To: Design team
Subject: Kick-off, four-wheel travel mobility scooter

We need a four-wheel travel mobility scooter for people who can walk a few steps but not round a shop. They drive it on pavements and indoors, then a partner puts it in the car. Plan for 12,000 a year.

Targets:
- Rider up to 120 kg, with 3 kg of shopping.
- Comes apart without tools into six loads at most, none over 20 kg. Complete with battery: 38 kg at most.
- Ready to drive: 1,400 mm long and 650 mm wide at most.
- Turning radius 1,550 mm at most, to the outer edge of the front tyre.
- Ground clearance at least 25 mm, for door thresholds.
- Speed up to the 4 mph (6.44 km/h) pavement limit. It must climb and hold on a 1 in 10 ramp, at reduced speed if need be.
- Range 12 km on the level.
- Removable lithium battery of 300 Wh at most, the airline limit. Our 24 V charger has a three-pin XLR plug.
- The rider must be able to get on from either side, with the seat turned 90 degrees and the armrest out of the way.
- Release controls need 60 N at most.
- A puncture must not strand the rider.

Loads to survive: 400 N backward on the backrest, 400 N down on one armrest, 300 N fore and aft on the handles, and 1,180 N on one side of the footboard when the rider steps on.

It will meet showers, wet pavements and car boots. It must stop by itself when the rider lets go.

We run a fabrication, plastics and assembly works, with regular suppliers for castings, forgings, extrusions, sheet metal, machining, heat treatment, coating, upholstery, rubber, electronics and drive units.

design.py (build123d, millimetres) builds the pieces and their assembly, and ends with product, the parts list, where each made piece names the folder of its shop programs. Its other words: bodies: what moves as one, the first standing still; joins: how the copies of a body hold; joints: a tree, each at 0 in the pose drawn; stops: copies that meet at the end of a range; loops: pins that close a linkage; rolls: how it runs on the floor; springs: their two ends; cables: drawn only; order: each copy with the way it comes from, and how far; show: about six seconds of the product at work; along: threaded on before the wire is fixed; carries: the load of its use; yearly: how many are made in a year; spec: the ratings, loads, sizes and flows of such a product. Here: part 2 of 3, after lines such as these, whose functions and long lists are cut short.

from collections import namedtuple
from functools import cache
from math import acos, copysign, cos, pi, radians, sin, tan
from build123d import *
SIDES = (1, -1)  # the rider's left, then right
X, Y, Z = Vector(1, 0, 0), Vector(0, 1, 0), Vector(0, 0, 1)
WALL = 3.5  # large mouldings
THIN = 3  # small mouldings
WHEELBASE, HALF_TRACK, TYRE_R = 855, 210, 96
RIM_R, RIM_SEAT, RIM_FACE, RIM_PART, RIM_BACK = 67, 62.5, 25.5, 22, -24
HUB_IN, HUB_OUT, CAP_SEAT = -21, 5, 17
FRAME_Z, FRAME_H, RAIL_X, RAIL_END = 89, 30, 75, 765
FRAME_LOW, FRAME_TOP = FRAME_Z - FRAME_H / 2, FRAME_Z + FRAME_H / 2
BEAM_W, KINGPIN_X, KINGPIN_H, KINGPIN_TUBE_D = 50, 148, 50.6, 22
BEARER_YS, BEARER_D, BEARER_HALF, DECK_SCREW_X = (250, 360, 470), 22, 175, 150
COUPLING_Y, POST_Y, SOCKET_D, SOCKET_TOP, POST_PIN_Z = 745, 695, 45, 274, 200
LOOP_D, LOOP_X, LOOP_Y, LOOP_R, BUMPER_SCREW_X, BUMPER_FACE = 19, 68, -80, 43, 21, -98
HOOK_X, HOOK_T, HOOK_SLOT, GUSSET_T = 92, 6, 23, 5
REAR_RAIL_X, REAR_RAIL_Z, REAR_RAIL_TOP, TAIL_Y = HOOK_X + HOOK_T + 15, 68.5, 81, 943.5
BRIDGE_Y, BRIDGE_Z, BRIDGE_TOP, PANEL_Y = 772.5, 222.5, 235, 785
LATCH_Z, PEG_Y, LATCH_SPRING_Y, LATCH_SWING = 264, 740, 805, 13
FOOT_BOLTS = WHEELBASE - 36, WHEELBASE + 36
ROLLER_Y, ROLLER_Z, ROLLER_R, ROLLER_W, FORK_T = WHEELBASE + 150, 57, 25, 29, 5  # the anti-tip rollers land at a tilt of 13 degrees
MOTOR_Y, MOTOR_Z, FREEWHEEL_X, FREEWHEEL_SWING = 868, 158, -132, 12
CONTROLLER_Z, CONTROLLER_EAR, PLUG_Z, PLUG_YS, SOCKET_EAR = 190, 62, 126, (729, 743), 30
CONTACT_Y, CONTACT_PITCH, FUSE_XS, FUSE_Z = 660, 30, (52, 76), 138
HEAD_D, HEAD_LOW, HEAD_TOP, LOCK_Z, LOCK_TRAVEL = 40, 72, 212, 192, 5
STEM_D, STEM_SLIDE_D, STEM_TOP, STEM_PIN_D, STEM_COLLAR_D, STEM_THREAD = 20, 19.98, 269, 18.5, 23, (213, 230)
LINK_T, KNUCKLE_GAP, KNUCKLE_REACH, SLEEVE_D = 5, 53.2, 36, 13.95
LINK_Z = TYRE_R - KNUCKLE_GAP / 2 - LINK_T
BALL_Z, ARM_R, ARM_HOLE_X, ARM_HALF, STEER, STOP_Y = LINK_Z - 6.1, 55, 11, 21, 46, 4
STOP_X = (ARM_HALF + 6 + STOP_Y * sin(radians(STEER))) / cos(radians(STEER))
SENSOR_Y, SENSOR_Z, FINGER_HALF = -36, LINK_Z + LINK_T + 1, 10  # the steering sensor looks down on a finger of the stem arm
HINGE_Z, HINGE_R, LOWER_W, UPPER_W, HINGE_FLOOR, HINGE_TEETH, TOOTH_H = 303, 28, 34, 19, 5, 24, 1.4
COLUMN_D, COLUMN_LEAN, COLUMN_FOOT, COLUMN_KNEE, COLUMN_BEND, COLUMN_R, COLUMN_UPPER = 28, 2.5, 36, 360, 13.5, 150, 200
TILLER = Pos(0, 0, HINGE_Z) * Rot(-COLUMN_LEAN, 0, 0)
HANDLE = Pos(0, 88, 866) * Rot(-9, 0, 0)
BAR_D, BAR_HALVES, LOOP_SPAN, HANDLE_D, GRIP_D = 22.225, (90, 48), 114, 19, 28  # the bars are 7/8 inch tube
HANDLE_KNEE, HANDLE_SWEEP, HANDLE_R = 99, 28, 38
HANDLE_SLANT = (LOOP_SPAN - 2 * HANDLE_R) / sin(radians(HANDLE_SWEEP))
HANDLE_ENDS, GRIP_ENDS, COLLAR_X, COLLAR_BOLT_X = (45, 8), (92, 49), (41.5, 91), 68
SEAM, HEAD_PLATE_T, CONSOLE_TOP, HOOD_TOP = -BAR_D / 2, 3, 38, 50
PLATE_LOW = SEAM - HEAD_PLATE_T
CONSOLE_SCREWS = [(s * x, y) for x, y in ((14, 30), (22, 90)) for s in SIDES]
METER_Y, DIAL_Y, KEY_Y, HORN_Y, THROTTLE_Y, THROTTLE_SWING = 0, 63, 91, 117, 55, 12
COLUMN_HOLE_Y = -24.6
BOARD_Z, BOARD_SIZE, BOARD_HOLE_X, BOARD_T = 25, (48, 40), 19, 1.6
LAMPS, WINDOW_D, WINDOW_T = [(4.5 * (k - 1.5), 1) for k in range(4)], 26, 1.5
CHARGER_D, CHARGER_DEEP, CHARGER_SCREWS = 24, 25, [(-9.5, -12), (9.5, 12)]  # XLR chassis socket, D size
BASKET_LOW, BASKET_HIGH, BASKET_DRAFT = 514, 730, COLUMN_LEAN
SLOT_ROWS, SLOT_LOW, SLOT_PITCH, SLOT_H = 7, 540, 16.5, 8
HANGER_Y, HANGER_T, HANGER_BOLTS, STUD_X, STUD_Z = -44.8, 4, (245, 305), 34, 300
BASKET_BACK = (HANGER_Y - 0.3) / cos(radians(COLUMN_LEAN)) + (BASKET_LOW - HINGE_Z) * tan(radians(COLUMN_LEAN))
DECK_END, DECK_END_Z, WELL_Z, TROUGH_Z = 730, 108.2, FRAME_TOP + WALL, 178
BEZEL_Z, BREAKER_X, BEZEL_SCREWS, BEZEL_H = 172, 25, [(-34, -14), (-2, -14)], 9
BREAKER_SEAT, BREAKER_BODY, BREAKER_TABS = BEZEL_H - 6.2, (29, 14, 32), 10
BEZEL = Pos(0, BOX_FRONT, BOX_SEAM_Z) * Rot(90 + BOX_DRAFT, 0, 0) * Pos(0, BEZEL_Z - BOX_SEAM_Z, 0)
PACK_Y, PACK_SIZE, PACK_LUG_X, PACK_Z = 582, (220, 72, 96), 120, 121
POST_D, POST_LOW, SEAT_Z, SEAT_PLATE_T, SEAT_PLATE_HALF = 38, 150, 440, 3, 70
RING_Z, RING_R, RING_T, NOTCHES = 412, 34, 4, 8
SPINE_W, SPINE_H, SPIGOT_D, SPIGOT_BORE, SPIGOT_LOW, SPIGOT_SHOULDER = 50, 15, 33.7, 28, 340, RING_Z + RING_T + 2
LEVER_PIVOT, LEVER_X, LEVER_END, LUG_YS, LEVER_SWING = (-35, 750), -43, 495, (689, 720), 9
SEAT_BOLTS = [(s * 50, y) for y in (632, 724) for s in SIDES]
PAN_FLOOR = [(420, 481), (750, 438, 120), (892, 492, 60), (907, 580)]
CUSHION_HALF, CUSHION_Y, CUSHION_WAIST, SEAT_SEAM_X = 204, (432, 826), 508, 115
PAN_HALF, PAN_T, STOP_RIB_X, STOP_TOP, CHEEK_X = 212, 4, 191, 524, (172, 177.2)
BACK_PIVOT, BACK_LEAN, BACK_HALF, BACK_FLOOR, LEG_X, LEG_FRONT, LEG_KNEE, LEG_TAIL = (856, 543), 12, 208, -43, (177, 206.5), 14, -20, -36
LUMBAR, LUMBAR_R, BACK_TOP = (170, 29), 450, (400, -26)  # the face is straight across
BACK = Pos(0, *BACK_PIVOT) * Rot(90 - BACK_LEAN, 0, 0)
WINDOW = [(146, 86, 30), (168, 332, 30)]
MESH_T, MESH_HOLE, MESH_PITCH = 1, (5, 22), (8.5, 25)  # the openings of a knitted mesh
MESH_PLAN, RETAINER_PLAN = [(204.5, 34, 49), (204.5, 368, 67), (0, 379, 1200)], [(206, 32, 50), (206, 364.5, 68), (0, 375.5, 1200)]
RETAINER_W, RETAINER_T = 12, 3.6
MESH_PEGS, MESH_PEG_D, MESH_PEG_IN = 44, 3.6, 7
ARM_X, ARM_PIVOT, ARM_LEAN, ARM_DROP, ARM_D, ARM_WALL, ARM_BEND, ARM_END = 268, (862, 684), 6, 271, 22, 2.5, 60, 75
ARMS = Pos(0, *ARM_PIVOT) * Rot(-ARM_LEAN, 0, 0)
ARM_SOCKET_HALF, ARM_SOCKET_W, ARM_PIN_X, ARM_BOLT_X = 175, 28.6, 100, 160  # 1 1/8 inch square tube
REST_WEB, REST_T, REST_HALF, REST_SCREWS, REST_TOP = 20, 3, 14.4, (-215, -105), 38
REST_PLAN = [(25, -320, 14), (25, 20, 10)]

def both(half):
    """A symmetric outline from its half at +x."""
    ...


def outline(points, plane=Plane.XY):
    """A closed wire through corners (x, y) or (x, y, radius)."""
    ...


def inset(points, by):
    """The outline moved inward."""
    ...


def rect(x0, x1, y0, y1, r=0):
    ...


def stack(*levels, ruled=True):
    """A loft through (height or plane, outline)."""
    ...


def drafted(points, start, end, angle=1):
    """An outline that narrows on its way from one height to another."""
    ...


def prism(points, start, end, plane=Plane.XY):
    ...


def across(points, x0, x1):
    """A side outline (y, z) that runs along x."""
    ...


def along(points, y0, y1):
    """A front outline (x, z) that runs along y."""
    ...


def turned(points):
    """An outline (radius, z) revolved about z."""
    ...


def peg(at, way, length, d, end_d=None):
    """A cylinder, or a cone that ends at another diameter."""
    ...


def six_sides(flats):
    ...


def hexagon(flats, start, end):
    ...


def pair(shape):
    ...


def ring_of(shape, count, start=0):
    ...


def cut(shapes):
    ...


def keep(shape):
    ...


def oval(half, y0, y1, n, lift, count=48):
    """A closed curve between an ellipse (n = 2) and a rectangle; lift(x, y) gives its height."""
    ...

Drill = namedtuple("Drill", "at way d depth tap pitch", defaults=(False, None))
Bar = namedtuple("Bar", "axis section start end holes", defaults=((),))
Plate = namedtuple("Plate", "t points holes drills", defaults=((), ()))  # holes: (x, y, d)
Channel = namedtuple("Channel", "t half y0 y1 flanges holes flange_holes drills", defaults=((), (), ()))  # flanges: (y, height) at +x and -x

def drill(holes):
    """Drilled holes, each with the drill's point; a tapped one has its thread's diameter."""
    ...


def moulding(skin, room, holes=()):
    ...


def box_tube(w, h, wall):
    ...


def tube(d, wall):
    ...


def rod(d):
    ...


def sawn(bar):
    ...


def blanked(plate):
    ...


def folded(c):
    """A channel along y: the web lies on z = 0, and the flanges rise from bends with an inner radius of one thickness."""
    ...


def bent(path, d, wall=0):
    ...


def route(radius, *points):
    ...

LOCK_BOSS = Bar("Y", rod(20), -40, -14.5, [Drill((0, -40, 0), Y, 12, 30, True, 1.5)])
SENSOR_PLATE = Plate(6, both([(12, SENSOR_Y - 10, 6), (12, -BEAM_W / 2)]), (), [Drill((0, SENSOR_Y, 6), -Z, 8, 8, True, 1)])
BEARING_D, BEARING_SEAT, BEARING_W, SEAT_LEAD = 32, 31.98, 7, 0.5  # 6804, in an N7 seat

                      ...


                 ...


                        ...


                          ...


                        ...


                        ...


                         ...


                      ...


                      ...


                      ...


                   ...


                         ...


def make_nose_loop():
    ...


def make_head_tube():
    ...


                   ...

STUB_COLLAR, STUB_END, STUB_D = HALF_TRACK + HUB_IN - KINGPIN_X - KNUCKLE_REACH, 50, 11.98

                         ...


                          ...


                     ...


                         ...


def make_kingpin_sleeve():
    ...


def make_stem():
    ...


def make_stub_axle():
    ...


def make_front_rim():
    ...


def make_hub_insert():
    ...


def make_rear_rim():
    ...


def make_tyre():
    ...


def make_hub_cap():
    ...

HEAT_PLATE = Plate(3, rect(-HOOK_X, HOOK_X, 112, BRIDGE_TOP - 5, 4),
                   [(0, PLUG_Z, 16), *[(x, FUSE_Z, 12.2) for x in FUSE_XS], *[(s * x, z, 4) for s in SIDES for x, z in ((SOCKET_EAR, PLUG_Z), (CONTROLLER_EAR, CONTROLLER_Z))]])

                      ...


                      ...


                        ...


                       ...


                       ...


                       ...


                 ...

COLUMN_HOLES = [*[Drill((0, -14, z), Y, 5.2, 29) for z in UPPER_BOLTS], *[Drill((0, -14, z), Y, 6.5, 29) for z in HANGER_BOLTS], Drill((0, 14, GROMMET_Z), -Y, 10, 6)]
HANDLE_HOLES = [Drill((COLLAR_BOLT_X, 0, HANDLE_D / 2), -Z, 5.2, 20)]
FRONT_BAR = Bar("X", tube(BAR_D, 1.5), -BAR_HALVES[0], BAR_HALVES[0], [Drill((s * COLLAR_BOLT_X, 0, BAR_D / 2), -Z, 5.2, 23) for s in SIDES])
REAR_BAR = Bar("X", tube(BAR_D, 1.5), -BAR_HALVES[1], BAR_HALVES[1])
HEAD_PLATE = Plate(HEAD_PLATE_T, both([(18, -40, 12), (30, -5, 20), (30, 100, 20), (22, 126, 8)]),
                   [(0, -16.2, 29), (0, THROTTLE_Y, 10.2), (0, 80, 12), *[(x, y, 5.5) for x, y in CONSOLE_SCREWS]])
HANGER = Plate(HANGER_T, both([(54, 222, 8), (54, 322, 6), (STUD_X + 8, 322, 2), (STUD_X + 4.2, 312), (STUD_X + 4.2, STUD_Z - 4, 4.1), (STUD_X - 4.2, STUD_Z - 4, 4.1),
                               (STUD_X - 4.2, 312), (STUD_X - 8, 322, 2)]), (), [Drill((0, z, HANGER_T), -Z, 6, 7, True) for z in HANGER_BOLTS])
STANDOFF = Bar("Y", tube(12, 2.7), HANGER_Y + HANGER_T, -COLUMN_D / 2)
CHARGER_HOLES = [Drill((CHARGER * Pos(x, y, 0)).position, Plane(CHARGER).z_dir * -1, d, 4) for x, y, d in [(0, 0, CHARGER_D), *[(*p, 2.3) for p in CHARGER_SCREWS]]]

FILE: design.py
@cache
def hand_wheel():
    rib = along([(24, 4), (27, 1.2), (40.6, 9), (41, 18), (38, 18), (37.5, 11)], -2, 2) & across(both([(1.1, 0), (1.6, 19)]), 0, 50)
    with BuildPart() as skin:
        add(turned([(0, 0), (24, 0), (38.5, 11), (39, 19), (0, 19)]))
        add([r for k, r in enumerate(ring_of(rib, 33)) if k % 11 < 9])
    with BuildPart() as room:
        add(turned([(12.3, 18), (12.6, 3.5), (23, 3.5), (35.5, 13), (35.7, 18), (100, 18), (100, 60), (0, 60), (0, 18)]))
        add([stack((4.5, six_sides(15.91)), (19, six_sides(16.18))), peg((0, 0, -1), Z, 6, 10.5)])  # holds an M10 nut
    return skin.part, room.part


def make_hand_wheel(): return moulding(*hand_wheel())

def make_front_bar(): return sawn(FRONT_BAR)
def make_rear_bar(): return sawn(REAR_BAR)
def make_head_plate(): return blanked(HEAD_PLATE)
def make_basket_hanger(): return blanked(HANGER)
def make_hanger_standoff(): return sawn(STANDOFF)


def make_column():
    top = (0, COLUMN_UPPER * sin(radians(COLUMN_BEND)), COLUMN_KNEE + COLUMN_UPPER * cos(radians(COLUMN_BEND)))
    with BuildPart() as column:
        add(bent(route(COLUMN_R, (0, 0, COLUMN_FOOT), (0, 0, COLUMN_KNEE), top), COLUMN_D, 2))
        drill(COLUMN_HOLES)
    return column.part


def handle_path(front, rear):
    with BuildLine() as path:
        Line((front, 0), (HANDLE_KNEE, 0))
        knee = JernArc((HANDLE_KNEE, 0), (1, 0), HANDLE_R, HANDLE_SWEEP)
        slant = PolarLine(knee @ 1, HANDLE_SLANT, HANDLE_SWEEP)
        end = JernArc(slant @ 1, slant % 1, HANDLE_R, 180 - HANDLE_SWEEP)
        Line(end @ 1, (rear, LOOP_SPAN))
    return path.wire()


def make_handle_loop():
    with BuildPart() as loop:
        add(bent(handle_path(*HANDLE_ENDS), HANDLE_D, 1.5))
        drill(HANDLE_HOLES)
    return loop.part


def make_grip(): return bent(handle_path(*GRIP_ENDS), GRIP_D, (GRIP_D - HANDLE_D) / 2)


def collar_body(wall):
    """Along x; with a wall, the room inside it."""
    x0, x1 = COLLAR_X
    points = [(0, x0 - wall), (24.5 - wall, x0 - wall), (22.5 - wall, 62, 60), (17.5 - wall, x1 - wall, 2.5 - wall / 2), (0, x1 - wall)]
    return turned(points).rotate(Axis.Y, 90)


def make_handle_collar():
    with BuildPart() as collar:
        add(collar_body(0))
        add(peg((COLLAR_BOLT_X, 0, 10), Z, 19, 19, 17.5))
        cut([collar_body(THIN), peg((80, 0, 0), X, 12, BAR_D + 0.3)])
        cut([peg((COLLAR_BOLT_X, 0, 0), Z * s, 30, 11.4, 12.6) for s in SIDES])  # wells for the bolt and its nut
    return collar.part


def console_plan(half, front, back, nose=22):
    return both([(half * 0.42, front, nose * 0.5), (half, front + nose * 1.7, nose * 1.6), (half, back - 45, 60), (half - 9, back, 12)])


def under_roof(wall):
    return across([(-100, -40), (-100, HOOD_TOP - wall), (21, HOOD_TOP - wall, 30), (46, CONSOLE_TOP - wall, 20), (200, CONSOLE_TOP - wall), (200, -40)], -50, 50)


def console_top_body(wall):
    levels = [(SEAM - 2 - wall, 41.3, -67, 141), (6, 40.2, -61, 140), (24, 38.2, -51, 138.5), (CONSOLE_TOP, 35.5, -40, 137), (HOOD_TOP + 1, 32, -25, 135)]
    with BuildPart() as body:
        add(stack(*[(z, inset(console_plan(*size), wall * (1.25 if z > 30 else 1.05))) for z, *size in levels], ruled=False))
        keep(under_roof(wall))
        if not wall:
            fillet([e for e in body.edges() if e.bounding_box().min.Z > CONSOLE_TOP - 0.1 and (e.bounding_box().size.Y > 0.5 or e.center().Y < -20 or e.center().Y > 130)], 5)
    return body.part


@cache
def console_top():
    with BuildPart() as skin:
        add(console_top_body(0))
        cut(peg((0, METER_Y, HOOD_TOP - WINDOW_T), Z, 2, WINDOW_D + 0.2))  # seat of the meter's window
    with BuildPart() as room:
        add(console_top_body(THIN))
        add(prism(rect(-200, 200, -200, 300), -100, SEAM))
        cut([peg((x, y, SEAM), Z, 60, 9, 10.2) & under_roof(1) for x, y in CONSOLE_SCREWS])
        cut([peg((s * BOARD_HOLE_X, METER_Y + 8, BOARD_Z + BOARD_T), Z, 22.4, 6, 6.5) for s in SIDES])
        add([Pos(x, y, 0) * turned([(0, SEAM), (2.7, SEAM), (2.5, 8), (2.1, 8), (1.7, 50), (0, 50)]) & under_roof(THIN) for x, y in CONSOLE_SCREWS])
        add([peg((s * BOARD_HOLE_X, METER_Y + 8, BOARD_Z), Z, 22, 2.5, 2.1) for s in SIDES])
        add([across([(y - 11.8, -20), (y - 11.3, 11.4, 11), (y + 11.3, 11.4, 11), (y + 11.8, -20)], -60, 60) for y in (0, LOOP_SPAN)])
        add(across([(THROTTLE_Y - 19, -20), (THROTTLE_Y - 18.5, 3.5, 2), (THROTTLE_Y + 18.5, 3.5, 2), (THROTTLE_Y + 19, -20)], 30, 60))
        add(across([(THROTTLE_Y - 19, -20), (THROTTLE_Y - 18.5, 3.5, 2), (THROTTLE_Y + 18.5, 3.5, 2), (THROTTLE_Y + 19, -20)], -60, -30))
        add([peg((0, y, 30), Z, 26, d) for y, d in ((METER_Y, 22), (DIAL_Y, 16.2), (KEY_Y, 16.2), (HORN_Y, 10.2))])
    return skin.part, room.part


def console_base_body(wall):
    levels = [(SEAM + wall, console_plan(41.2, -66.5 - wall * 0.6, 141)), (-27, console_plan(37, -56, 137)), (-88, console_plan(26.25, -46, 130, 15))]
    floor = [(-100, 0), (-100, -87 + wall), (26, -83 + wall, 18), (42 - wall, -52 + wall, 3), (71 - wall, -52 + wall, 3), (74 - wall, -19.5 + wall, 3), (200, -18.5 + wall), (200, 0)]
    with BuildPart() as body:
        add(stack(*[(z, inset(plan, wall * 1.05)) for z, plan in levels]))
        keep(across(floor, -50, 50))
    return body.part


@cache
def console_base():
    with BuildPart() as skin:
        add(console_base_body(0))
        add(peg((0, COLUMN_HOLE_Y, -83), -Z, 8, 37.6, 37))  # lip round the column
        cut([drafted(rect(x - 1.2, x + 1.2, -70, -58), -28, SEAM - 4, 1.5) for x in (-5, 0, 5)])  # slots for the horn
        cut([peg((x, y, PLATE_LOW - THIN), -Z, 75, 9.8, 11.2) for x, y in CONSOLE_SCREWS])
    with BuildPart() as room:
        add(console_base_body(THIN))
        add(prism(rect(-200, 200, -200, 300), SEAM, 100))
        cut([peg((x, y, PLATE_LOW), -Z, 75, 14.4, 15.8) for x, y in CONSOLE_SCREWS])
        add([peg((x, y, PLATE_LOW + 1), -Z, 5, 5.5) for x, y in CONSOLE_SCREWS] + [peg((0, COLUMN_HOLE_Y, -92), Z, 14, 31.4, 32)])
    return skin.part, room.part


def make_console_top(): return moulding(*console_top())
def make_console_base(): return moulding(*console_base(), CHARGER_HOLES)


BOARD_HOLES = [(s * BOARD_HOLE_X, 8) for s in SIDES]


def make_meter_window():
    """Four light pipes bring the lamps up to frosted tips on its face"""
    foot = BOARD_Z + BOARD_T + 1.6 - HOOD_TOP + WINDOW_T
    pipe = turned([(0, foot), (1.3, foot), (1.5, 0), (1.5, WINDOW_T), (1.3, WINDOW_T + 1, 0.8), (0, WINDOW_T + 1)])
    with BuildPart() as window:
        add(peg((0, 0, 0), Z, WINDOW_T, WINDOW_D))
        add([pipe.moved(Pos(x, y, 0)) for x, y in LAMPS])
    return window.part


def make_meter_board():
    w, h = BOARD_SIZE
    return blanked(Plate(BOARD_T, rect(-w / 2, w / 2, -h / 2, h / 2), [(x, y, 3.2) for x, y in BOARD_HOLES]))


def make_throttle_lever():
    with BuildPart() as lever:
        add(drafted(both([(40, -6), (100, -3.5), (100, 3.5), (40, 6)]), 0, 4, 2))
        paddle = rect(88, 128, -2.1, 2.1, 1.5)
        add(pair(stack((-11, rect(94, 126, -1.6, 1.6, 1)), (0, paddle), (14, inset(paddle, 0.4)))))
        add(peg((0, 0, 0), Z, 8, 13.4, 13))
        cut(d_shaft(5.95, -1, 9))
    return lever.part


def d_shaft(d, start, end):
    return peg((0, 0, start), Z, end - start, d) & prism(rect(-5, 5, -5, d / 4), start, end)


BASKET_PLAN = [(0, -221, 260), (103, -199, 30), (112, BASKET_BACK, 20)]
BASKET_HOLES = [Drill((TILLER * Pos(s * STUD_X, HANGER_Y - 0.3, STUD_Z)).position, Plane(TILLER).y_dir * -1, 6.2, 5) for s in SIDES]


def basket_level(z, wall=0):
    return z, inset(both(BASKET_PLAN), wall - (z - BASKET_LOW) * tan(radians(BASKET_DRAFT)))


def basket_slots():
    """For the front, the left and the right wall."""
    rows = [(SLOT_LOW + k * SLOT_PITCH - SLOT_H / 2, SLOT_LOW + k * SLOT_PITCH + SLOT_H / 2, k) for k in range(SLOT_ROWS)]
    front = [slot for low, high, k in rows for slot in pair(along(rect(16, 85 + 0.7 * k, low, high, 3.5), -250, -180))]
    left = [across(rect(-183 - 0.7 * k, -66 + 2 * k, low, high, 3.5), 95, 140) for low, high, k in rows]
    return front, left, [slot.mirror(Plane.YZ) for slot in left]


@cache
def basket():
    rim = [(-300, 682), (-190, 685, 200), (-18, 727), (100, 727)]
    band = [(y, z - 26, *r) for y, z, *r in rim]
    with BuildPart() as skin:
        add(stack(basket_level(BASKET_LOW, 4), basket_level(BASKET_LOW + 4), basket_level(BASKET_HIGH)))
        add(stack(basket_level(650, -1.2), basket_level(BASKET_HIGH, -1.2)) & across([*band, (100, 800), (-300, 800)], -200, 200))
        add(drafted(inset(both(BASKET_PLAN), 11), BASKET_LOW, BASKET_LOW - 5, 5))  # foot
    with BuildPart() as room:
        add(stack(basket_level(BASKET_LOW + THIN, 5.5), basket_level(BASKET_LOW + 5.5, THIN), basket_level(BASKET_HIGH + 1, THIN)))
        add(drafted(inset(both(BASKET_PLAN), 14), BASKET_LOW + THIN, BASKET_LOW - 2, 5))
        add(across([*rim, (100, 900), (-300, 900)], -300, 300))
    return skin.part, room.part


def make_basket():
    with BuildPart() as piece:
        add(moulding(*basket(), BASKET_HOLES))
        cut([slot for wall in basket_slots() for slot in wall])
    return piece.part


# ---------------------------------------------------------------- seat

POST = Bar("Z", tube(POST_D, 2.2), POST_LOW, RING_Z + RING_T, [Drill((0, POST_D / 2, POST_PIN_Z + k * 25), -Y, 8.2, 39) for k in range(3)])
POST_BORE = [Drill((0, 0, POST.end), -Z, 34, POST.end - SPIGOT_LOW + 4)]  # reamed for the spigot once the index ring is welded on
SPIGOT_TOP = SEAT_Z - 1.5

LEVER_STUD = Bar("Z", rod(14), RING_Z + RING_T + 0.3, SEAT_Z - SEAT_PLATE_T, [Drill((0, 0, RING_Z + RING_T + 0.3), Z, 6, 24, True)])
ARM_SOCKET = Bar("X", box_tube(ARM_SOCKET_W, ARM_SOCKET_W, 3), -ARM_SOCKET_HALF, ARM_SOCKET_HALF,
                 [Drill(X * s * x + way * ARM_SOCKET_W / 2, -way, 6.2, ARM_SOCKET_W + 1) for s in SIDES for x, way in ((ARM_PIN_X, Y), (ARM_BOLT_X, Z))])
ARM_HOLES = [Drill((11, 0, 0), -X, 8.1, 23), Drill((ARM_PIN_X - ARM_X, 11, -ARM_DROP), -Y, 6.2, 23), Drill((ARM_BOLT_X - ARM_X, 0, 11 - ARM_DROP), -Z, 6.2, 23)]
ARM_TOP = 12
NOTCH = [(32.5, -10, 1.5), (RING_R, -4, 1), (RING_R - 6, -4, 1), (RING_R - 6, 4, 1), (RING_R, 4, 1), (32.5, 10, 1.5)]
INDEX_RING = Plate(RING_T, [(x * cos(a) - y * sin(a), x * sin(a) + y * cos(a), r) for a in (2 * pi * k / NOTCHES for k in range(NOTCHES)) for x, y, r in NOTCH], [(0, 0, POST_D + 0.2)])

LEVER = Plate(RING_T, [(LEVER_X + 7, LEVER_END, 2), (LEVER_X + 7, POST_Y - 3.7, 1), (6 - RING_R, POST_Y - 3.4, 1), (6 - RING_R, POST_Y + 3.4, 1), (LEVER_X + 7, POST_Y + 3.7, 1),
                       (LEVER_X + 7, 728, 6), (-20, 742, 8), (-20, 762, 8), (LEVER_X - 7, 762, 12), (LEVER_X - 7, LUG_YS[1] + 2.2, 0.5), (LEVER_X - 12, LUG_YS[1] + 2.2, 1),
                       (LEVER_X - 12, LUG_YS[1] - 2.2, 1), (LEVER_X - 7, LUG_YS[1] - 2.2, 0.5), (LEVER_X - 7, LEVER_END, 2)], [(*LEVER_PIVOT, 8.2)])
ARM_LUG = Plate(6, [(-11, -34, 1), (-11, REST_WEB - REST_T, 1), (-52, REST_WEB - REST_T, 3), (-52, -8, 6), (-22, -34, 6)])
REST_FLANGE = [(-250, 15, 4), (-95, 22, 20), (-70, 27, 20), (-10, 33, 12), (14, 33, 12)]
REST_CHANNEL = Channel(REST_T, REST_HALF - REST_T, -250, 14, (REST_FLANGE, REST_FLANGE), [(0, y, 5.5) for y in REST_SCREWS], (), [Drill((REST_HALF, 0, REST_WEB), -X, 8.1, 2 * REST_HALF + 1)])
SOCKET_FACE = (ARMS * Pos(0, -ARM_SOCKET_W / 2, -ARM_DROP)).position
LUG_DROP = SEAT_Z - RING_Z - RING_T / 2


def socket_y(drop):
    return SOCKET_FACE.Y + (SEAT_Z - drop - SOCKET_FACE.Z) * tan(radians(ARM_LEAN))


SEAT_FLANGE = [(600, 16, 5), *[p for y in LUG_YS for p in ((y - 12, 16, 2), (y - 12, 36, 11), (y + 12, 36, 11), (y + 12, 16, 2))], (765, 16, 5), (785, 38, 6), (socket_y(38), 38, 2)]
SEAT_PLATE = Channel(SEAT_PLATE_T, SEAT_PLATE_HALF - SEAT_PLATE_T, 600, socket_y(2 * SEAT_PLATE_T), (SEAT_FLANGE, SEAT_FLANGE),
                     [(0, POST_Y, POST_D + 0.2), *[(x, y, 6.5) for x, y in SEAT_BOLTS]], [(y, LUG_DROP, 4.2) for y in LUG_YS],
                     [Drill((SEAT_PLATE_HALF, LUG_YS[1], LUG_DROP), -X, 5, 6, True)])
# a closed spine under the plate holds the spigot at two heights, and carries the seat's tilt fore and aft
SEAT_SPINE = Bar("Y", box_tube(SPINE_H, SPINE_W, 2), SEAT_PLATE.y0 + 5, socket_y(SEAT_PLATE_T + SPINE_H), [Drill((0, POST_Y, SPINE_H / 2), -Z, POST_D + 0.2, SPINE_H + 1)])
PAN_HOLES = [Drill((s * PAN_HALF, *BACK_PIVOT), X * -s, 12.2, PAN_HALF - CHEEK_X[0] + 1) for s in SIDES]
BACK_HOLES = [Drill((s * LEG_X[1], 0, 0), X * -s, 12.2, 31) for s in SIDES]
BACK_SLEEVE = Bar("Z", tube(12, 1.8), CHEEK_X[0] + 0.5, PAN_HALF)  # lies in both cheeks, and the backrest turns on it


def make_seat_post(): return sawn(POST._replace(holes=POST.holes + POST_BORE))
def make_seat_spine(): return sawn(SEAT_SPINE)
def make_back_sleeve(): return sawn(BACK_SLEEVE)
def make_lever_stud(): return sawn(LEVER_STUD)
def make_arm_socket(): return sawn(ARM_SOCKET)
def make_index_ring(): return blanked(INDEX_RING)
def make_swivel_lever(): return blanked(LEVER)
def make_arm_lug(): return blanked(ARM_LUG)
def make_rest_channel(): return folded(REST_CHANNEL)
def make_seat_plate(): return folded(SEAT_PLATE)


def make_spigot():
    bore, journal, head = SPIGOT_BORE / 2, SPIGOT_D / 2, POST_D / 2
    with BuildPart() as spigot:
        add(turned([(bore, SPIGOT_LOW), (journal - 1.5, SPIGOT_LOW), (journal, SPIGOT_LOW + 1.5), (journal, SPIGOT_SHOULDER, 0.4), (head, SPIGOT_SHOULDER), (head, SPIGOT_TOP), (bore, SPIGOT_TOP)]))
    return spigot.part


@cache
def lever_grip():
    """Skin and room; z points to the closed end."""
    with BuildPart() as skin:
        add(stack((-46, rect(-10, 10, -5, 5, 3)), (1.5, rect(-9.5, 9.5, -4.5, 4.5, 3)), (3, rect(-8, 8, -3, 3, 2))))
    with BuildPart() as room:
        add(stack((-45, rect(-7.3, 7.3, -2.3, 2.3)), (0, rect(-6.9, 6.9, -1.9, 1.9))))
        add(prism(rect(-100, 100, -100, 100), -100, -45))
    return skin.part, room.part


def make_lever_grip(): return moulding(*lever_grip())


def make_arm_tube():
    with BuildPart() as arm:
        add(bent(route(ARM_BEND, (0, 0, ARM_TOP), (0, 0, -ARM_DROP), (ARM_END - ARM_X, 0, -ARM_DROP)), ARM_D, ARM_WALL))
        drill(ARM_HOLES)
    return arm.part


def above_floor(wall):
    return across(inset([*PAN_FLOOR, (PAN_FLOOR[-1][0], 700), (420, 700)], wall), -300, 300)


def pan_ribs(play=0):
    """They stiffen the floor under the cushion."""
    rib = lambda x0, x1, y0, y1, top: drafted(inset(rect(x0, x1, y0, y1), -play), SEAT_Z - 1, top + play, 0.6)
    ribs = [rib(-STOP_RIB_X, STOP_RIB_X, y - 1.6, y + 1.6, top) for y, top in ((560, 484), (655, 472), (750, 468))]
    for x, front, top in ((80, 505, 488), (STOP_RIB_X, 559, 480)):
        ribs += pair(rib(x - 1.8, x + 1.8, front, 830, top))
    return ribs + pair(rib(STOP_RIB_X - 2.3, STOP_RIB_X + 2.3, 790, 837, STOP_TOP - 1))


def back_clevis():
    """An inner cheek, and a wall from it to the pan's side that stops the whole width of the backrest's leg."""
    stop = (BACK * Pos(0, LEG_KNEE, LEG_FRONT)).position.Y + 0.9
    cheek = across([(790, 430), (828, STOP_TOP + 1, 5), (839, STOP_TOP + 1), (840, 560, 13), (872, 560, 14), (900, 544), (920, 544), (920, 430)], 160, 190)
    return [drafted(rect(*CHEEK_X, 780, 930), SEAT_Z - 1, 570, 0.5) & cheek, drafted(rect(CHEEK_X[0] + 2, PAN_HALF - 1.5, stop - 4.8, stop), SEAT_Z - 1, STOP_TOP, 0.6)]


@cache
def pan():
    plan = both([(PAN_HALF - 2.2, 492, 60), (PAN_HALF - 2.2, 920)])
    lip = [(400, 487), (552, 467.2), (600, 478, 100), (725, 454, 40), (775, 466, 60), (826, 505, 30), (830, 560, 14), (872, 560, 14), (900, 545), (1000, 545)]
    with BuildPart() as skin:
        add(drafted(inset(plan, -2.5), 580, SEAT_Z - 2, 1))
        keep(above_floor(0))
        fillet([e for e in skin.edges() if abs(e.center().X) > 205 and 520 < e.center().Y and e.bounding_box().max.Z < 579.9 + (e.center().Z < 570)], 5)
        add(drafted(rect(-68, 68, 606, 740, 8), 470, SEAT_Z, 2) - above_floor(2))  # a pedestal and two ribs stand on the seat plate
        add(pair(drafted(rect(57.6, 60.4, 738, 815), 466, SEAT_Z, 0.6) - above_floor(2)))
    with BuildPart() as room:
        add(drafted(rect(-PAN_HALF + WALL, PAN_HALF - WALL, 380, 940), 580, SEAT_Z, 1))
        keep(above_floor(PAN_T))
        add(across([*lip, (1000, 700), (400, 700)], -300, 300))
        add(drafted(rect(-64, 64, 610, 736, 4), 470, SEAT_Z + PAN_T, 2))
        cut([rib & (above_floor(2) + prism(rect(-66, 66, 608, 738), SEAT_Z + 2, 470)) for rib in pan_ribs()])
        for wall in back_clevis():
            cut(pair(wall & above_floor(2)))
        add([peg((x, y, SEAT_Z - 1), Z, 6, 6.5) for x, y in SEAT_BOLTS])
    return skin.part, room.part


def make_seat_pan(): return moulding(*pan(), PAN_HOLES)


def make_cushion():
    ease = lambda t: max(0, min(t, 1)) ** 2 * (3 - 2 * max(0, min(t, 1)))
    low = lambda x, y: 486 - (y - 420) * 0.125
    top = lambda x, y: 562 - (y - 432) * 0.08 + 28 * ease((abs(x) - 105) / 75) * ease((y - 415) / 105) * (1 - 0.9 * ease((y - 530) / 300))
    ring = lambda by, lift: oval(CUSHION_HALF - by, CUSHION_Y[0] + by, CUSHION_Y[1] - by, 5, lift)
    wall = [ring(30, lambda x, y: 412), ring(14, lambda x, y: low(x, y) - 8), ring(3, lambda x, y: low(x, y) + 10), ring(0, lambda x, y: CUSHION_WAIST),
            ring(2.5, lambda x, y: (CUSHION_WAIST + 2 * top(x, y)) / 3 - 6), ring(7, lambda x, y: top(x, y) - 10), ring(14, lambda x, y: top(x, y) - 7)]
    seam = [(441, 5), (449, 6), (457, 2.6), (470, 0), *[(y, 0) for y in range(500, 790, 40)], (801, 2.6), (809, 6), (817, 5)]
    dome = [wall[-1], ring(19, lambda x, y: top(x, y) - 3.5), *[ring(by, top) for by in (32, 52, 75, 100, 125)]]
    with BuildPart() as cushion:
        add(Solid(Shell([*Shell.make_loft(wall).faces(), *Shell.make_loft(dome).faces(), Face(wall[0]), Face(dome[-1])])).fix())
        cut(pair(bent(Wire([Edge.make_spline([(SEAT_SEAM_X, y, top(SEAT_SEAM_X, y) + 1 - drop) for y, drop in seam])]), 6)))
        keep(above_floor(PAN_T))
        cut(pan_ribs(1.5))
        cut([peg((x, y, SEAT_Z), Z, 9, 15, 14) for x, y in SEAT_BOLTS])
    return cushion.part


BACK_SIDE = [(-150, -200), (-150, LEG_FRONT - (LEG_KNEE + 150) * tan(radians(BACK_LEAN + 0.6))), (LEG_KNEE, LEG_FRONT), (20, LEG_FRONT, 100), (*LUMBAR, LUMBAR_R), BACK_TOP, (470, -200)]
MESH_EDGE = both(MESH_PLAN)


def behind_face(by):
    """All that lies behind the backrest's face by more than this."""
    return across(inset(BACK_SIDE, by), -260, 260)


@cache
def mesh_line():
    """The middle of the mesh, seen from the side."""
    _, _, _, (y0, z0, _), (y1, z1, r), top, _ = inset(BACK_SIDE, -MESH_T / 2)
    return route(r, (0, 0, z0 - y0 * (z1 - z0) / (y1 - y0)), (0, y1, z1), (0, *top[:2]))


def on_mesh(y):
    """Lays the flat cloth on the backrest's face, true at this height."""
    at, way = (f(y, PositionMode.LENGTH) for f in (mesh_line().position_at, mesh_line().tangent_at))
    return Plane(at - way * y, X, X.cross(way))


def mesh_pegs():
    line = outline(inset(MESH_EDGE, MESH_PEG_IN))
    middle = 1 - (line @ 0).X / line.length
    return [(p.X, p.Y) for p in (line @ ((middle + k / MESH_PEGS) % 1) for k in range(MESH_PEGS))]


def retainer_pegs():
    """The mesh is drawn over them; they are welded into the frame."""
    return [peg(on_mesh(y).from_local_coords((x, y, 2)), -Z, 7, MESH_PEG_D, MESH_PEG_D - 0.3) for x, y in mesh_pegs()]


def back_dish(wall):
    floor, rim = [(172, 66, 40), (180, 345, 50), (0, 350, 1200)], [(194, 45, 45), (194, 354, 60), (0, 363, 1200)]
    return stack((BACK_FLOOR - wall, inset(both(floor), -wall)), (40, inset(both(rim), -wall)))


@cache
def backrest():
    x0, x1 = LEG_X
    plan = both([(x0, 30, 8), (x0, LEG_TAIL, 5), (x1, LEG_TAIL, 5), (BACK_HALF, 366, 70), (0, 377, 1200)])
    with BuildPart() as skin:
        add(drafted(inset(plan, -0.9), -90, 40, 0.6))
        keep(behind_face(0))
        cut([back_dish(0), *retainer_pegs()])
    with BuildPart() as room:
        add(drafted(inset(plan, WALL - 0.9), -91, 40, 0.6))
        keep(behind_face(WALL))
        cut(pair(drafted(rect(STOP_RIB_X - 1.7, STOP_RIB_X + 1.7, LEG_TAIL, 40), 20, -50, 0.6)))  # a rib in each leg
        add(behind_face(36))
        cut(back_dish(WALL))
        add(across([(-60, -200), (-60, -13), (8, -15, 30), (36, -45), (37, -200)], -260, 260))
        add(drafted(both(WINDOW), BACK_FLOOR - 6, BACK_FLOOR + 3, 2))
    return skin.part, room.part


def make_backrest(): return moulding(*backrest(), BACK_HOLES)


def mesh_holes():
    """Outlines in the flat cloth."""
    (w, h), (across_pitch, row_pitch), border = MESH_HOLE, MESH_PITCH, RETAINER_W + 1
    field = Face(outline(inset(MESH_EDGE, border)))
    for row in range(int((MESH_PLAN[1][1] - MESH_PLAN[0][1] - border) / row_pitch)):
        y = MESH_PLAN[0][1] + border + (row + 0.6) * row_pitch
        for k in range(-int(BACK_HALF / across_pitch), int(BACK_HALF / across_pitch)):
            x = (k + row % 2 / 2) * across_pitch
            if all(field.is_inside((abs(x) + w / 2, y + s * h / 2, 0)) for s in SIDES):
                yield y, rect(x - w / 2, x + w / 2, y - h / 2, y + h / 2)


def make_mesh():
    with BuildPart() as mesh:
        add(behind_face(-MESH_T) - behind_face(0))
        for y in (MESH_PLAN[0][1], MESH_PLAN[1][1]):
            keep(on_mesh(y) * prism(MESH_EDGE, -100, 10))
        cut([on_mesh(y) * prism(hole, -1, 1) for y, hole in mesh_holes()] + [on_mesh(y) * peg((x, y, -1), Z, 2, MESH_PEG_D + 0.3) for x, y in mesh_pegs()])
    return mesh.part


def make_mesh_retainer():
    plan = both(RETAINER_PLAN)
    with BuildPart() as ring:
        add(drafted(plan, -25, 35, 0.6) - drafted(inset(plan, RETAINER_W - 0.6), 35, -25, 0.6))
        keep(behind_face(-MESH_T - RETAINER_T))
        cut(behind_face(-MESH_T))
        add(retainer_pegs())
    return ring.part


def rest_body(wall):
    plan = both(REST_PLAN)
    belly = [(-340, 3 + wall), (-300 - wall, 3 + wall, 3), (-262 - wall, REST_WEB + wall, 6), (40, REST_WEB + wall), (40, 60), (-340, 60)]
    with BuildPart() as body:
        add(drafted(inset(plan, wall), REST_TOP + 1, 0, 6))
        keep(across(belly, -40, 40))
    return body.part


@cache
def rest_shell():
    with BuildPart() as room:
        add(rest_body(THIN))
        add(prism(rect(-100, 100, -400, 100), REST_TOP, 100))
        cut([peg((0, y, REST_WEB + 1), Z, 12, 10, 9.6) for y in REST_SCREWS])
        add([peg((0, y, REST_WEB - 1), Z, 15, 4.15, 3.85) for y in REST_SCREWS])
    return rest_body(0), room.part


def make_rest_shell(): return moulding(*rest_shell())


def make_rest_pad():
    plan = inset(both(REST_PLAN), -0.5)
    with BuildPart() as pad:
        add(drafted(plan, REST_TOP, REST_TOP + 16, 3))
        fillet(pad.faces().sort_by(Axis.Z)[-1].edges(), 6)
        add(drafted(inset(plan, 3.7), REST_TOP, REST_TOP - 4, 6))  # sits in the shell
    return pad.part


# ---------------------------------------------------------------- bought parts

NUT_SIZES = {5: (8, 4.7), 6: (10, 5.2), 8: (13, 6.8), 10: (16, 8.4), 12: (18, 10.8), 16: (24, 14.8), 20: (30, 18)}


def button_screw(d, length):
    r, h = {5: (4.75, 2.75), 6: (5.25, 3.3), 8: (7, 4.4)}[d]
    return turned([(0, -length), (d / 2, -length), (d / 2, 0), (r, 0), (r, 0.2 * h), (0.7 * r, 0.75 * h), (0.4 * r, h), (0, h)]) - hexagon(0.62 * d, 0.3 * h, h)


def tapping_screw(d, length):
    r, h = {2.9: (2.75, 2.4), 4.8: (4.55, 4)}[d]
    return turned([(0, -length), (0.1 * d, -length), (d / 2, 0.8 * d - length), (d / 2, 0), (r, 0), (r, h, 0.4 * h), (0, h)])


def hex_bolt(d, length):
    return hexagon(NUT_SIZES[d][0], 0, 0.65 * d) + peg((0, 0, 0), -Z, length, d)


def nut(d, high=None):
    return hexagon(NUT_SIZES[d][0], 0, high or NUT_SIZES[d][1]) - peg((0, 0, 0), Z, 20, d)


def lock_nut(d):
    flats, high = NUT_SIZES[d]
    return nut(d) + turned([(d / 2, high), (0.47 * flats, high), (0.4 * flats, high + 0.3 * d), (d / 2, high + 0.3 * d)])


def washer(bore, d, high):
    return turned(rect(bore / 2, d / 2, 0, high))


def roller_bolt():
    return turned([(0, -13), (4, -13), (4, -2.8), (3.1, -2.8), (3.1, 0), (5, 0), (5, 40), (8, 40), (8, 47, 0.6), (0, 47)]) - hexagon(5, 43, 48)


def shoulder_screw():
    return turned([(0, -11), (3, -11), (3, 0), (4, 0), (4, 4.3), (7, 4.3), (7, 7.3, 1), (0, 7.3)]) - hexagon(4, 5, 8)


def detent_pin(d, length):
    ring, ball = Pos(0, -10, 10) * Solid.make_torus(10, 0.8), Pos(0, d / 2 - 0.8, -length - 1.4) * Solid.make_sphere(1.5)
    return turned([(0, -length - 7), (d / 2 - 1, -length - 7), (d / 2, -length - 5), (d / 2, 0), (d / 2 + 1.5, 0), (d / 2 + 1.5, 3), (0, 3)]) + peg((0, 0, 3), Z, 10, d) + ring + ball


def rod_end():
    eye = peg((0, 0, -3.375), Z, 6.75, 18) + peg((6.5, 0, 0), X, 23.5, 10) + hexagon(11, 25, 30).rotate(Axis.Z, 90).rotate(Axis.Y, 90)
    return eye - Solid.make_sphere(6.38) - peg((30, 0, 0), -X, 12, 6)


def rod_end_ball():
    return (Solid.make_sphere(6.35) & peg((0, 0, -4.5), Z, 9, 14)) - peg((0, 0, -5), Z, 10, 6)


def lock_body():
    return turned([(3.05, 0), (9, 0), (9, 8), (3.05, 8)]) + turned([(3.05, -24), (6, -24), (6, 0), (3.05, 0)])


def lock_pin():
    knob = stack((8 + LOCK_TRAVEL, rect(-16, 16, -9, 9, 8.5)), (24, rect(-17, 17, -10, 10, 9)), (27, rect(-14, 14, -8, 8, 7)))
    return knob + peg((0, 0, -29), Z, 29 + 8 + LOCK_TRAVEL, 6)


def steering_sensor():
    """Its face lies on z = 0."""
    return turned([(0, 0), (4, 0), (4, 30), (3, 30), (3, 34), (0, 34)])


def transaxle():
    """About the rear axle."""
    motor = Vector(0, MOTOR_Y - WHEELBASE, MOTOR_Z - TYRE_R)
    with BuildPart() as unit:
        add(peg((-126, 0, 0), X, 252, 26))
        add([peg((20, 0, 0), X, 66, 98), peg(motor + X * 20, X, 50, 82)])  # gear case
        add([peg(motor + X * 20, -X, 122, 76), peg(motor - X * 102, -X, 28, 70)])  # motor and brake
        for x in (REAR_RAIL_X, -REAR_RAIL_X):
            add(prism(rect(x - 14, x + 14, -48, 48, 6), REAR_RAIL_TOP - TYRE_R, REAR_RAIL_TOP - TYRE_R + 10))
            cut([peg((x, y - WHEELBASE, -20), Z, 20, 8.5) for y in FOOT_BOLTS])
        cut([peg((s * 126, 0, 0), X * -s, 60, 17.1) for s in SIDES] + [peg(motor - X * 130, X, 12, 12.1)])
    return unit.part


def half_shaft():
    """Placed like its wheel."""
    with BuildPart() as shaft:
        add(turned([(0, -143), (8.5, -143), (8.5, -83.5), (11, -83.5), (11, HUB_IN), (8.5, HUB_IN), (8.5, HUB_OUT - 1), (6, HUB_OUT - 1), (6, 24), (0, 24)]))
        cut(prism(rect(5.5, 9, -2.5, 2.5), HUB_IN + 2, HUB_IN + 22))
    return shaft.part


def freewheel_lever():
    return across([(-14, -14, 9), (14, -14, 9), (7, 30), (7, 118, 6), (-7, 118, 6), (-7, 30)], -1.9, 1.9) + peg((1.9, 0, 0), X, 11, 12)


def eared_block(size, ear, hole=5.5, ear_h=3):
    w, h, high = size
    block = prism(rect(-w / 2, w / 2, -h / 2, h / 2, 3), 0, high) + prism(rect(-ear - 7, ear + 7, -8, 8, 4), 0, ear_h)
    return block - [peg((s * ear, 0, 0), Z, ear_h, hole) for s in SIDES]


def frame_plug():
    block = prism(rect(1.5 - SOCKET_D / 2, SOCKET_D / 2, 724, 768), PLUG_Z - 13, PLUG_Z + 13)
    return block - [peg((SOCKET_D / 2, y, PLUG_Z), -X, 16, 4) for y in PLUG_YS]


def deck_contact():
    block = prism(rect(-22, 22, -11, 29, 2), 0, PACK_Z - WELL_Z)
    return block - [turned([(0, 0), (2.6, 0), (2.6, 6), (5, 6), (5, 20), (0, 20)]).moved(Pos(s * CONTACT_PITCH / 2, 0, 0)) for s in SIDES]

def panel_unit(d, flange, deep):
    return turned([(0, -deep), (d / 2, -deep), (d / 2, 0), (flange / 2, 0), (flange / 2 - 1, 3), (3.05, 3), (3.05, -4), (0, -4)])


def key():
    return peg((0, 0, -4), Z, 10, 6) + across(rect(-11, 11, 5, 24, 5), -2.5, 2.5)


def dial():
    return peg((0, 0, -4), Z, 8, 6) + turned([(0, 3.3), (12, 3.3), (11, 13, 2), (0, 13)])

def throttle_pot():
    return turned([(0, -22), (12, -22), (12, 0), (5, 0), (5, 9), (3.05, 9), (3.05, 0), (0, 0)])


def charging_socket():
    body = turned([(0, -CHARGER_DEEP), (9, -CHARGER_DEEP), (11.8, -19), (11.8, 0), (21, 0), (19.5, 4), (12, 4), (12, 3), (10.5, 3), (10.5, 6, 1), (0, 7)])
    return body - [peg((x, y, -1), Z, 6, 3.2) for x, y in CHARGER_SCREWS]


def breaker():
    w, h, deep = BREAKER_BODY
    tabs = pair(prism(rect(7.6, 8.4, -3.15, 3.15), -deep - BREAKER_TABS, -deep))
    return prism(rect(-w / 2, w / 2, -h / 2, h / 2, 2), -deep, 0) + tabs + turned([(0, 0), (6, 0), (6, 8), (4.5, 8), (4.5, 15, 1.5), (0, 15)])


def fuse_holder():
    return turned([(0, -26), (5, -26), (5, -10), (6, -10), (6, 0), (7.5, 0), (7.5, 3), (6, 3), (5.5, 11, 1), (0, 11)])


def grommet():
    return turned([(3.1, -5), (5.8, -5), (5.8, -3.5), (5, -3.5), (5, 0), (7, 0), (7, 1.5, 1), (3.1, 1.5)])


def carriage_bolt():
    return turned([(0, -70), (5, -70), (5, 0), (12, 0), (12, 1), (7, 3.6, 8), (0, 4.6)]) + prism(rect(-5, 5, -5, 5), -4, 0)


def coil(outer, wire, length):
    return washer(outer - 2 * wire, outer, length)


HINGE_SPRING = dict(wire=1.6, outer=16, active_coils=9, free_length=54, fitted_length=LOWER_W + UPPER_W - 2 * HINGE_FLOOR)
LATCH_SPRING = dict(wire=0.8, outer=8, active_coils=6, free_length=21, fitted_length=15.6)
LEVER_SPRING = dict(wire=1.2, outer=9.6, active_coils=5, free_length=20, fitted_length=17)


def make_hinge_spring(): return coil(HINGE_SPRING["outer"], HINGE_SPRING["wire"], HINGE_SPRING["fitted_length"])
def make_latch_spring(): return coil(LATCH_SPRING["outer"], LATCH_SPRING["wire"], LATCH_SPRING["fitted_length"])
def make_lever_spring(): return coil(LEVER_SPRING["outer"], LEVER_SPRING["wire"], LEVER_SPRING["fitted_length"])


def at(x, y, z, way=Z):
    """A place whose z axis points that way."""
    return Pos(x, y, z) * {(0, 0, 1): Rot(0, 0, 0), (0, 0, -1): Rot(0, 180, 0), (1, 0, 0): Rot(0, 90, 0), (-1, 0, 0): Rot(0, -90, 0),
                           (0, 1, 0): Rot(-90, 0, 0), (0, -1, 0): Rot(90, 0, 0)}[tuple(round(v) for v in way)]


def copies(shape, places):
    return [place * shape for place in places]


SIDEWAYS = Plane.YZ.location
FRONT_WHEELS = [at(s * HALF_TRACK, 0, TYRE_R, X * s) * Rot(0, 0, turn) for s, turn in zip(SIDES, (170, 100))]
REAR_WHEELS = [at(s * HALF_TRACK, WHEELBASE, TYRE_R, X * s) * Rot(0, 0, 270) for s in SIDES]
STUBS = [at(s * HALF_TRACK, 0, TYRE_R, X * s) for s in SIDES]
BALLS = [Pos(s * x, ARM_R, BALL_Z) * Rot(0, 0, 90 - s * way) for s in SIDES for x, way in ((ARM_HOLE_X, 90), (KINGPIN_X, -90))]
LOOPS = [HANDLE, HANDLE * Rot(0, 180, 0)]
RESTS = [ARMS * Pos(s * ARM_X, 0, 0) for s in SIDES]
STUDS = [TILLER * at(s * STUD_X, HANGER_Y - 0.3, STUD_Z, Y) for s in SIDES]
PANEL = [HANDLE * Pos(0, y, CONSOLE_TOP) for y in (DIAL_Y, KEY_Y, HORN_Y)]
BACK_PINS = [at(0, *BACK_PIVOT, X * s) for s in SIDES]
ROLLERS = [at(s * REAR_RAIL_X, ROLLER_Y, ROLLER_Z, X * s) for s in SIDES]
FUSES = [at(x, PANEL_Y, FUSE_Z, -Y) for x in FUSE_XS]
BREAKER = BEZEL * Pos(BREAKER_X, 0, BREAKER_SEAT)

if __name__ == "__main__":
    up = lambda places, z: [place * Pos(0, 0, z) for place in places]
    under = lambda places, z: [place * at(0, 0, z, -Z) for place in places]
    screw, screw_long, small_screw = tapping_screw(4.8, 13), tapping_screw(4.8, 38), tapping_screw(2.9, 9.5)
    assembly = Compound(children=[
        Pos(0, 0, FRAME_Z) * make_axle_beam(),  # Axle beam-1
        *copies(make_rail(), [Pos(s * RAIL_X, 0, FRAME_Z) for s in SIDES]),  # Rail
        *copies(make_deck_bearer(), [Pos(0, y, FRAME_Z) for y in BEARER_YS]),  # Deck bearer
        Pos(0, COUPLING_Y, FRAME_Z) * make_coupling_tube(),  # Coupling tube-1
        Pos(0, POST_Y, FRAME_Z) * make_seat_bearer(),  # Seat bearer-1
        Pos(0, POST_Y, 0) * make_seat_socket(),  # Seat socket-1
        *copies(make_gusset(), [Pos(x, 0, 0) * SIDEWAYS for x in (SOCKET_D / 2, -SOCKET_D / 2 - GUSSET_T)]),  # Gusset
        Pos(0, PEG_Y, LATCH_Z - 1) * make_latch_peg(),  # Latch peg-1
        *copies(make_kingpin_tube(), [Pos(s * KINGPIN_X, 0, TYRE_R) for s in SIDES]),  # Kingpin tube
        *copies(make_stop_post(), [Pos(s * STOP_X, STOP_Y, FRAME_LOW) for s in SIDES]),  # Stop post
        Location() * make_head_tube(),  # Head tube-1
        Pos(0, 0, LOCK_Z) * make_lock_boss(),  # Lock boss-1
        Pos(0, 0, FRAME_LOW + 4) * make_sensor_plate(),  # Sensor plate-1
        Pos(0, 0, FRAME_Z) * make_nose_loop(),  # Nose loop-1
        at(0, LOOP_Y - LOOP_D / 2, FRAME_Z, -Y) * make_bumper(),  # Bumper-1
        *copies(screw, [at(s * BUMPER_SCREW_X, LOOP_Y - LOOP_D / 2 - THIN, FRAME_Z, -Y) for s in SIDES]),  # Bumper screw
        Location() * make_deck(),  # Deck-1
        *copies(screw_long, [at(s * DECK_SCREW_X, y, FRAME_Z - BEARER_D / 2, -Z) for y in BEARER_YS for s in SIDES]),  # Deck screw
        Pos(RAIL_X, CONTACT_Y, WELL_Z) * Rot(0, 0, 90) * deck_contact(),  # Deck contact-1
        *copies(tapping_screw(4.8, 19), [Pos(RAIL_X, CONTACT_Y + s * CONTACT_PITCH / 2, WELL_Z + 6) for s in SIDES]),  # Contact screw
        Location() * frame_plug(),  # Frame plug-1
        *copies(tapping_screw(4.8, 19), [at(SOCKET_D / 2 + GUSSET_T, y, PLUG_Z, X) for y in PLUG_YS]),  # Plug screw

        *copies(washer(24.4, BEARING_D, BEARING_W), [Pos(0, 0, z) for z in (HEAD_LOW, HEAD_TOP - BEARING_W)]),  # Head bearing outer
        *copies(washer(STEM_D, 23.8, BEARING_W), [Pos(0, 0, z) for z in (HEAD_LOW, HEAD_TOP - BEARING_W)]),  # Head bearing inner
        Location() * make_stem(),  # Stem-1
        Pos(0, 0, LINK_Z) * make_stem_arm(),  # Stem arm-1
        Pos(0, 0, HEAD_TOP) * turned([(10, 0), (11.7, 0), (11.7, 1), (23, 1), (23, 4), (17, 7), (10, 7)]),  # Headset cap-1
        Pos(0, 0, HEAD_TOP + 7) * nut(20, 10),  # Headset nut-1
        Pos(0, SENSOR_Y, SENSOR_Z) * steering_sensor(),  # Steering sensor-1
        Pos(0, SENSOR_Y, FRAME_LOW + 4 + SENSOR_PLATE.t) * nut(8, 4),  # Sensor nut-1
        at(0, LOCK_BOSS.start, LOCK_Z, -Y) * lock_body(),  # Steering lock-1
        at(0, LOCK_BOSS.start, LOCK_Z, -Y) * lock_pin(),  # Steering lock pin-1
        *copies(turned([(7, -11), (8, -11), (8, 0), (11, 0), (11, 1), (7, 1)]), [at(s * KINGPIN_X, 0, TYRE_R + w * KINGPIN_H / 2, Z * w) for s in SIDES for w in SIDES]),  # Kingpin bush
        *copies(make_kingpin_sleeve(), [Pos(s * KINGPIN_X, 0, LINK_Z + LINK_T) for s in SIDES]),  # Kingpin sleeve
        at(KINGPIN_X + KNUCKLE_REACH, 0, TYRE_R, -X) * make_left_knuckle(),  # Left knuckle-1
        at(-KINGPIN_X - KNUCKLE_REACH, 0, TYRE_R, X) * make_right_knuckle(),  # Right knuckle-1
        *copies(make_stub_axle(), up(STUBS, HUB_IN - STUB_COLLAR)),  # Stub axle
        *copies(hex_bolt(10, 80), [at(s * KINGPIN_X, 0, LINK_Z, -Z) for s in SIDES]),  # Kingpin
        *copies(lock_nut(10), [Pos(s * KINGPIN_X, 0, 2 * TYRE_R - LINK_Z) for s in SIDES]),  # Kingpin nut
        *copies(rod_end(), BALLS),  # Rod end
        *copies(rod_end_ball(), BALLS),  # Rod end ball
        *copies(washer(6.4, 12, 1.6), up(BALLS, 4.5)),  # Rod end washer
        *copies(button_screw(6, 25), up(BALLS, LINK_Z + LINK_T - BALL_Z)),  # Rod end screw
        *copies(lock_nut(6), under(BALLS, -4.5)),  # Rod end nut
        *copies(peg((0, 0, 0), -Z, 100, 6), [at(s * (KINGPIN_X + ARM_HOLE_X) / 2 + 50, ARM_R, BALL_Z, X) for s in SIDES]),  # Tie rod
        *copies(nut(6, 3), [ball * at(30, 0, 0, X) for ball in BALLS]),  # Jam nut

        *copies(make_front_rim(), FRONT_WHEELS),  # Front rim
        *copies(make_rear_rim(), REAR_WHEELS),  # Rear rim
        *copies(make_hub_insert(), REAR_WHEELS),  # Hub insert
        *copies(make_tyre(), FRONT_WHEELS + REAR_WHEELS),  # Tyre
        *copies(make_hub_cap(), up(FRONT_WHEELS + REAR_WHEELS, RIM_FACE)),  # Hub cap
        *copies(washer(17.7, 28, 8), up(STUBS, HUB_IN) + up(STUBS, HUB_OUT - 8)),  # Wheel bearing outer
        *copies(washer(12, 17.1, 8), up(STUBS, HUB_IN) + up(STUBS, HUB_OUT - 8)),  # Wheel bearing inner
        *copies(make_wheel_spacer(), up(STUBS, HUB_IN + 8)),  # Wheel spacer
        *copies(washer(12.1, 17, 3), up(STUBS, HUB_OUT)),  # Axle shim
        *copies(washer(13, 24, 2.5), up(REAR_WHEELS, HUB_OUT)),  # Axle washer
        *copies(lock_nut(12), up(STUBS, HUB_OUT + 3) + up(REAR_WHEELS, HUB_OUT + 2.5)),  # Axle nut

        *copies(make_rear_rail(), [Pos(s * REAR_RAIL_X, 0, REAR_RAIL_Z) for s in SIDES]),  # Rear rail
        *copies(make_hook_plate(), [Pos(x, 0, 0) * SIDEWAYS for x in (HOOK_X, -HOOK_X - HOOK_T)]),  # Hook plate
        Pos(0, BRIDGE_Y, BRIDGE_Z) * make_bridge_tube(),  # Bridge tube-1
        Pos(0, TAIL_Y, REAR_RAIL_TOP + 15) * make_tail_tube(),  # Tail tube-1
        Pos(0, BRIDGE_Y, 0) * make_latch_post(),  # Latch post-1
        at(0, PANEL_Y + HEAT_PLATE.t, 0, -Y) * make_heat_plate(),  # Heat plate-1
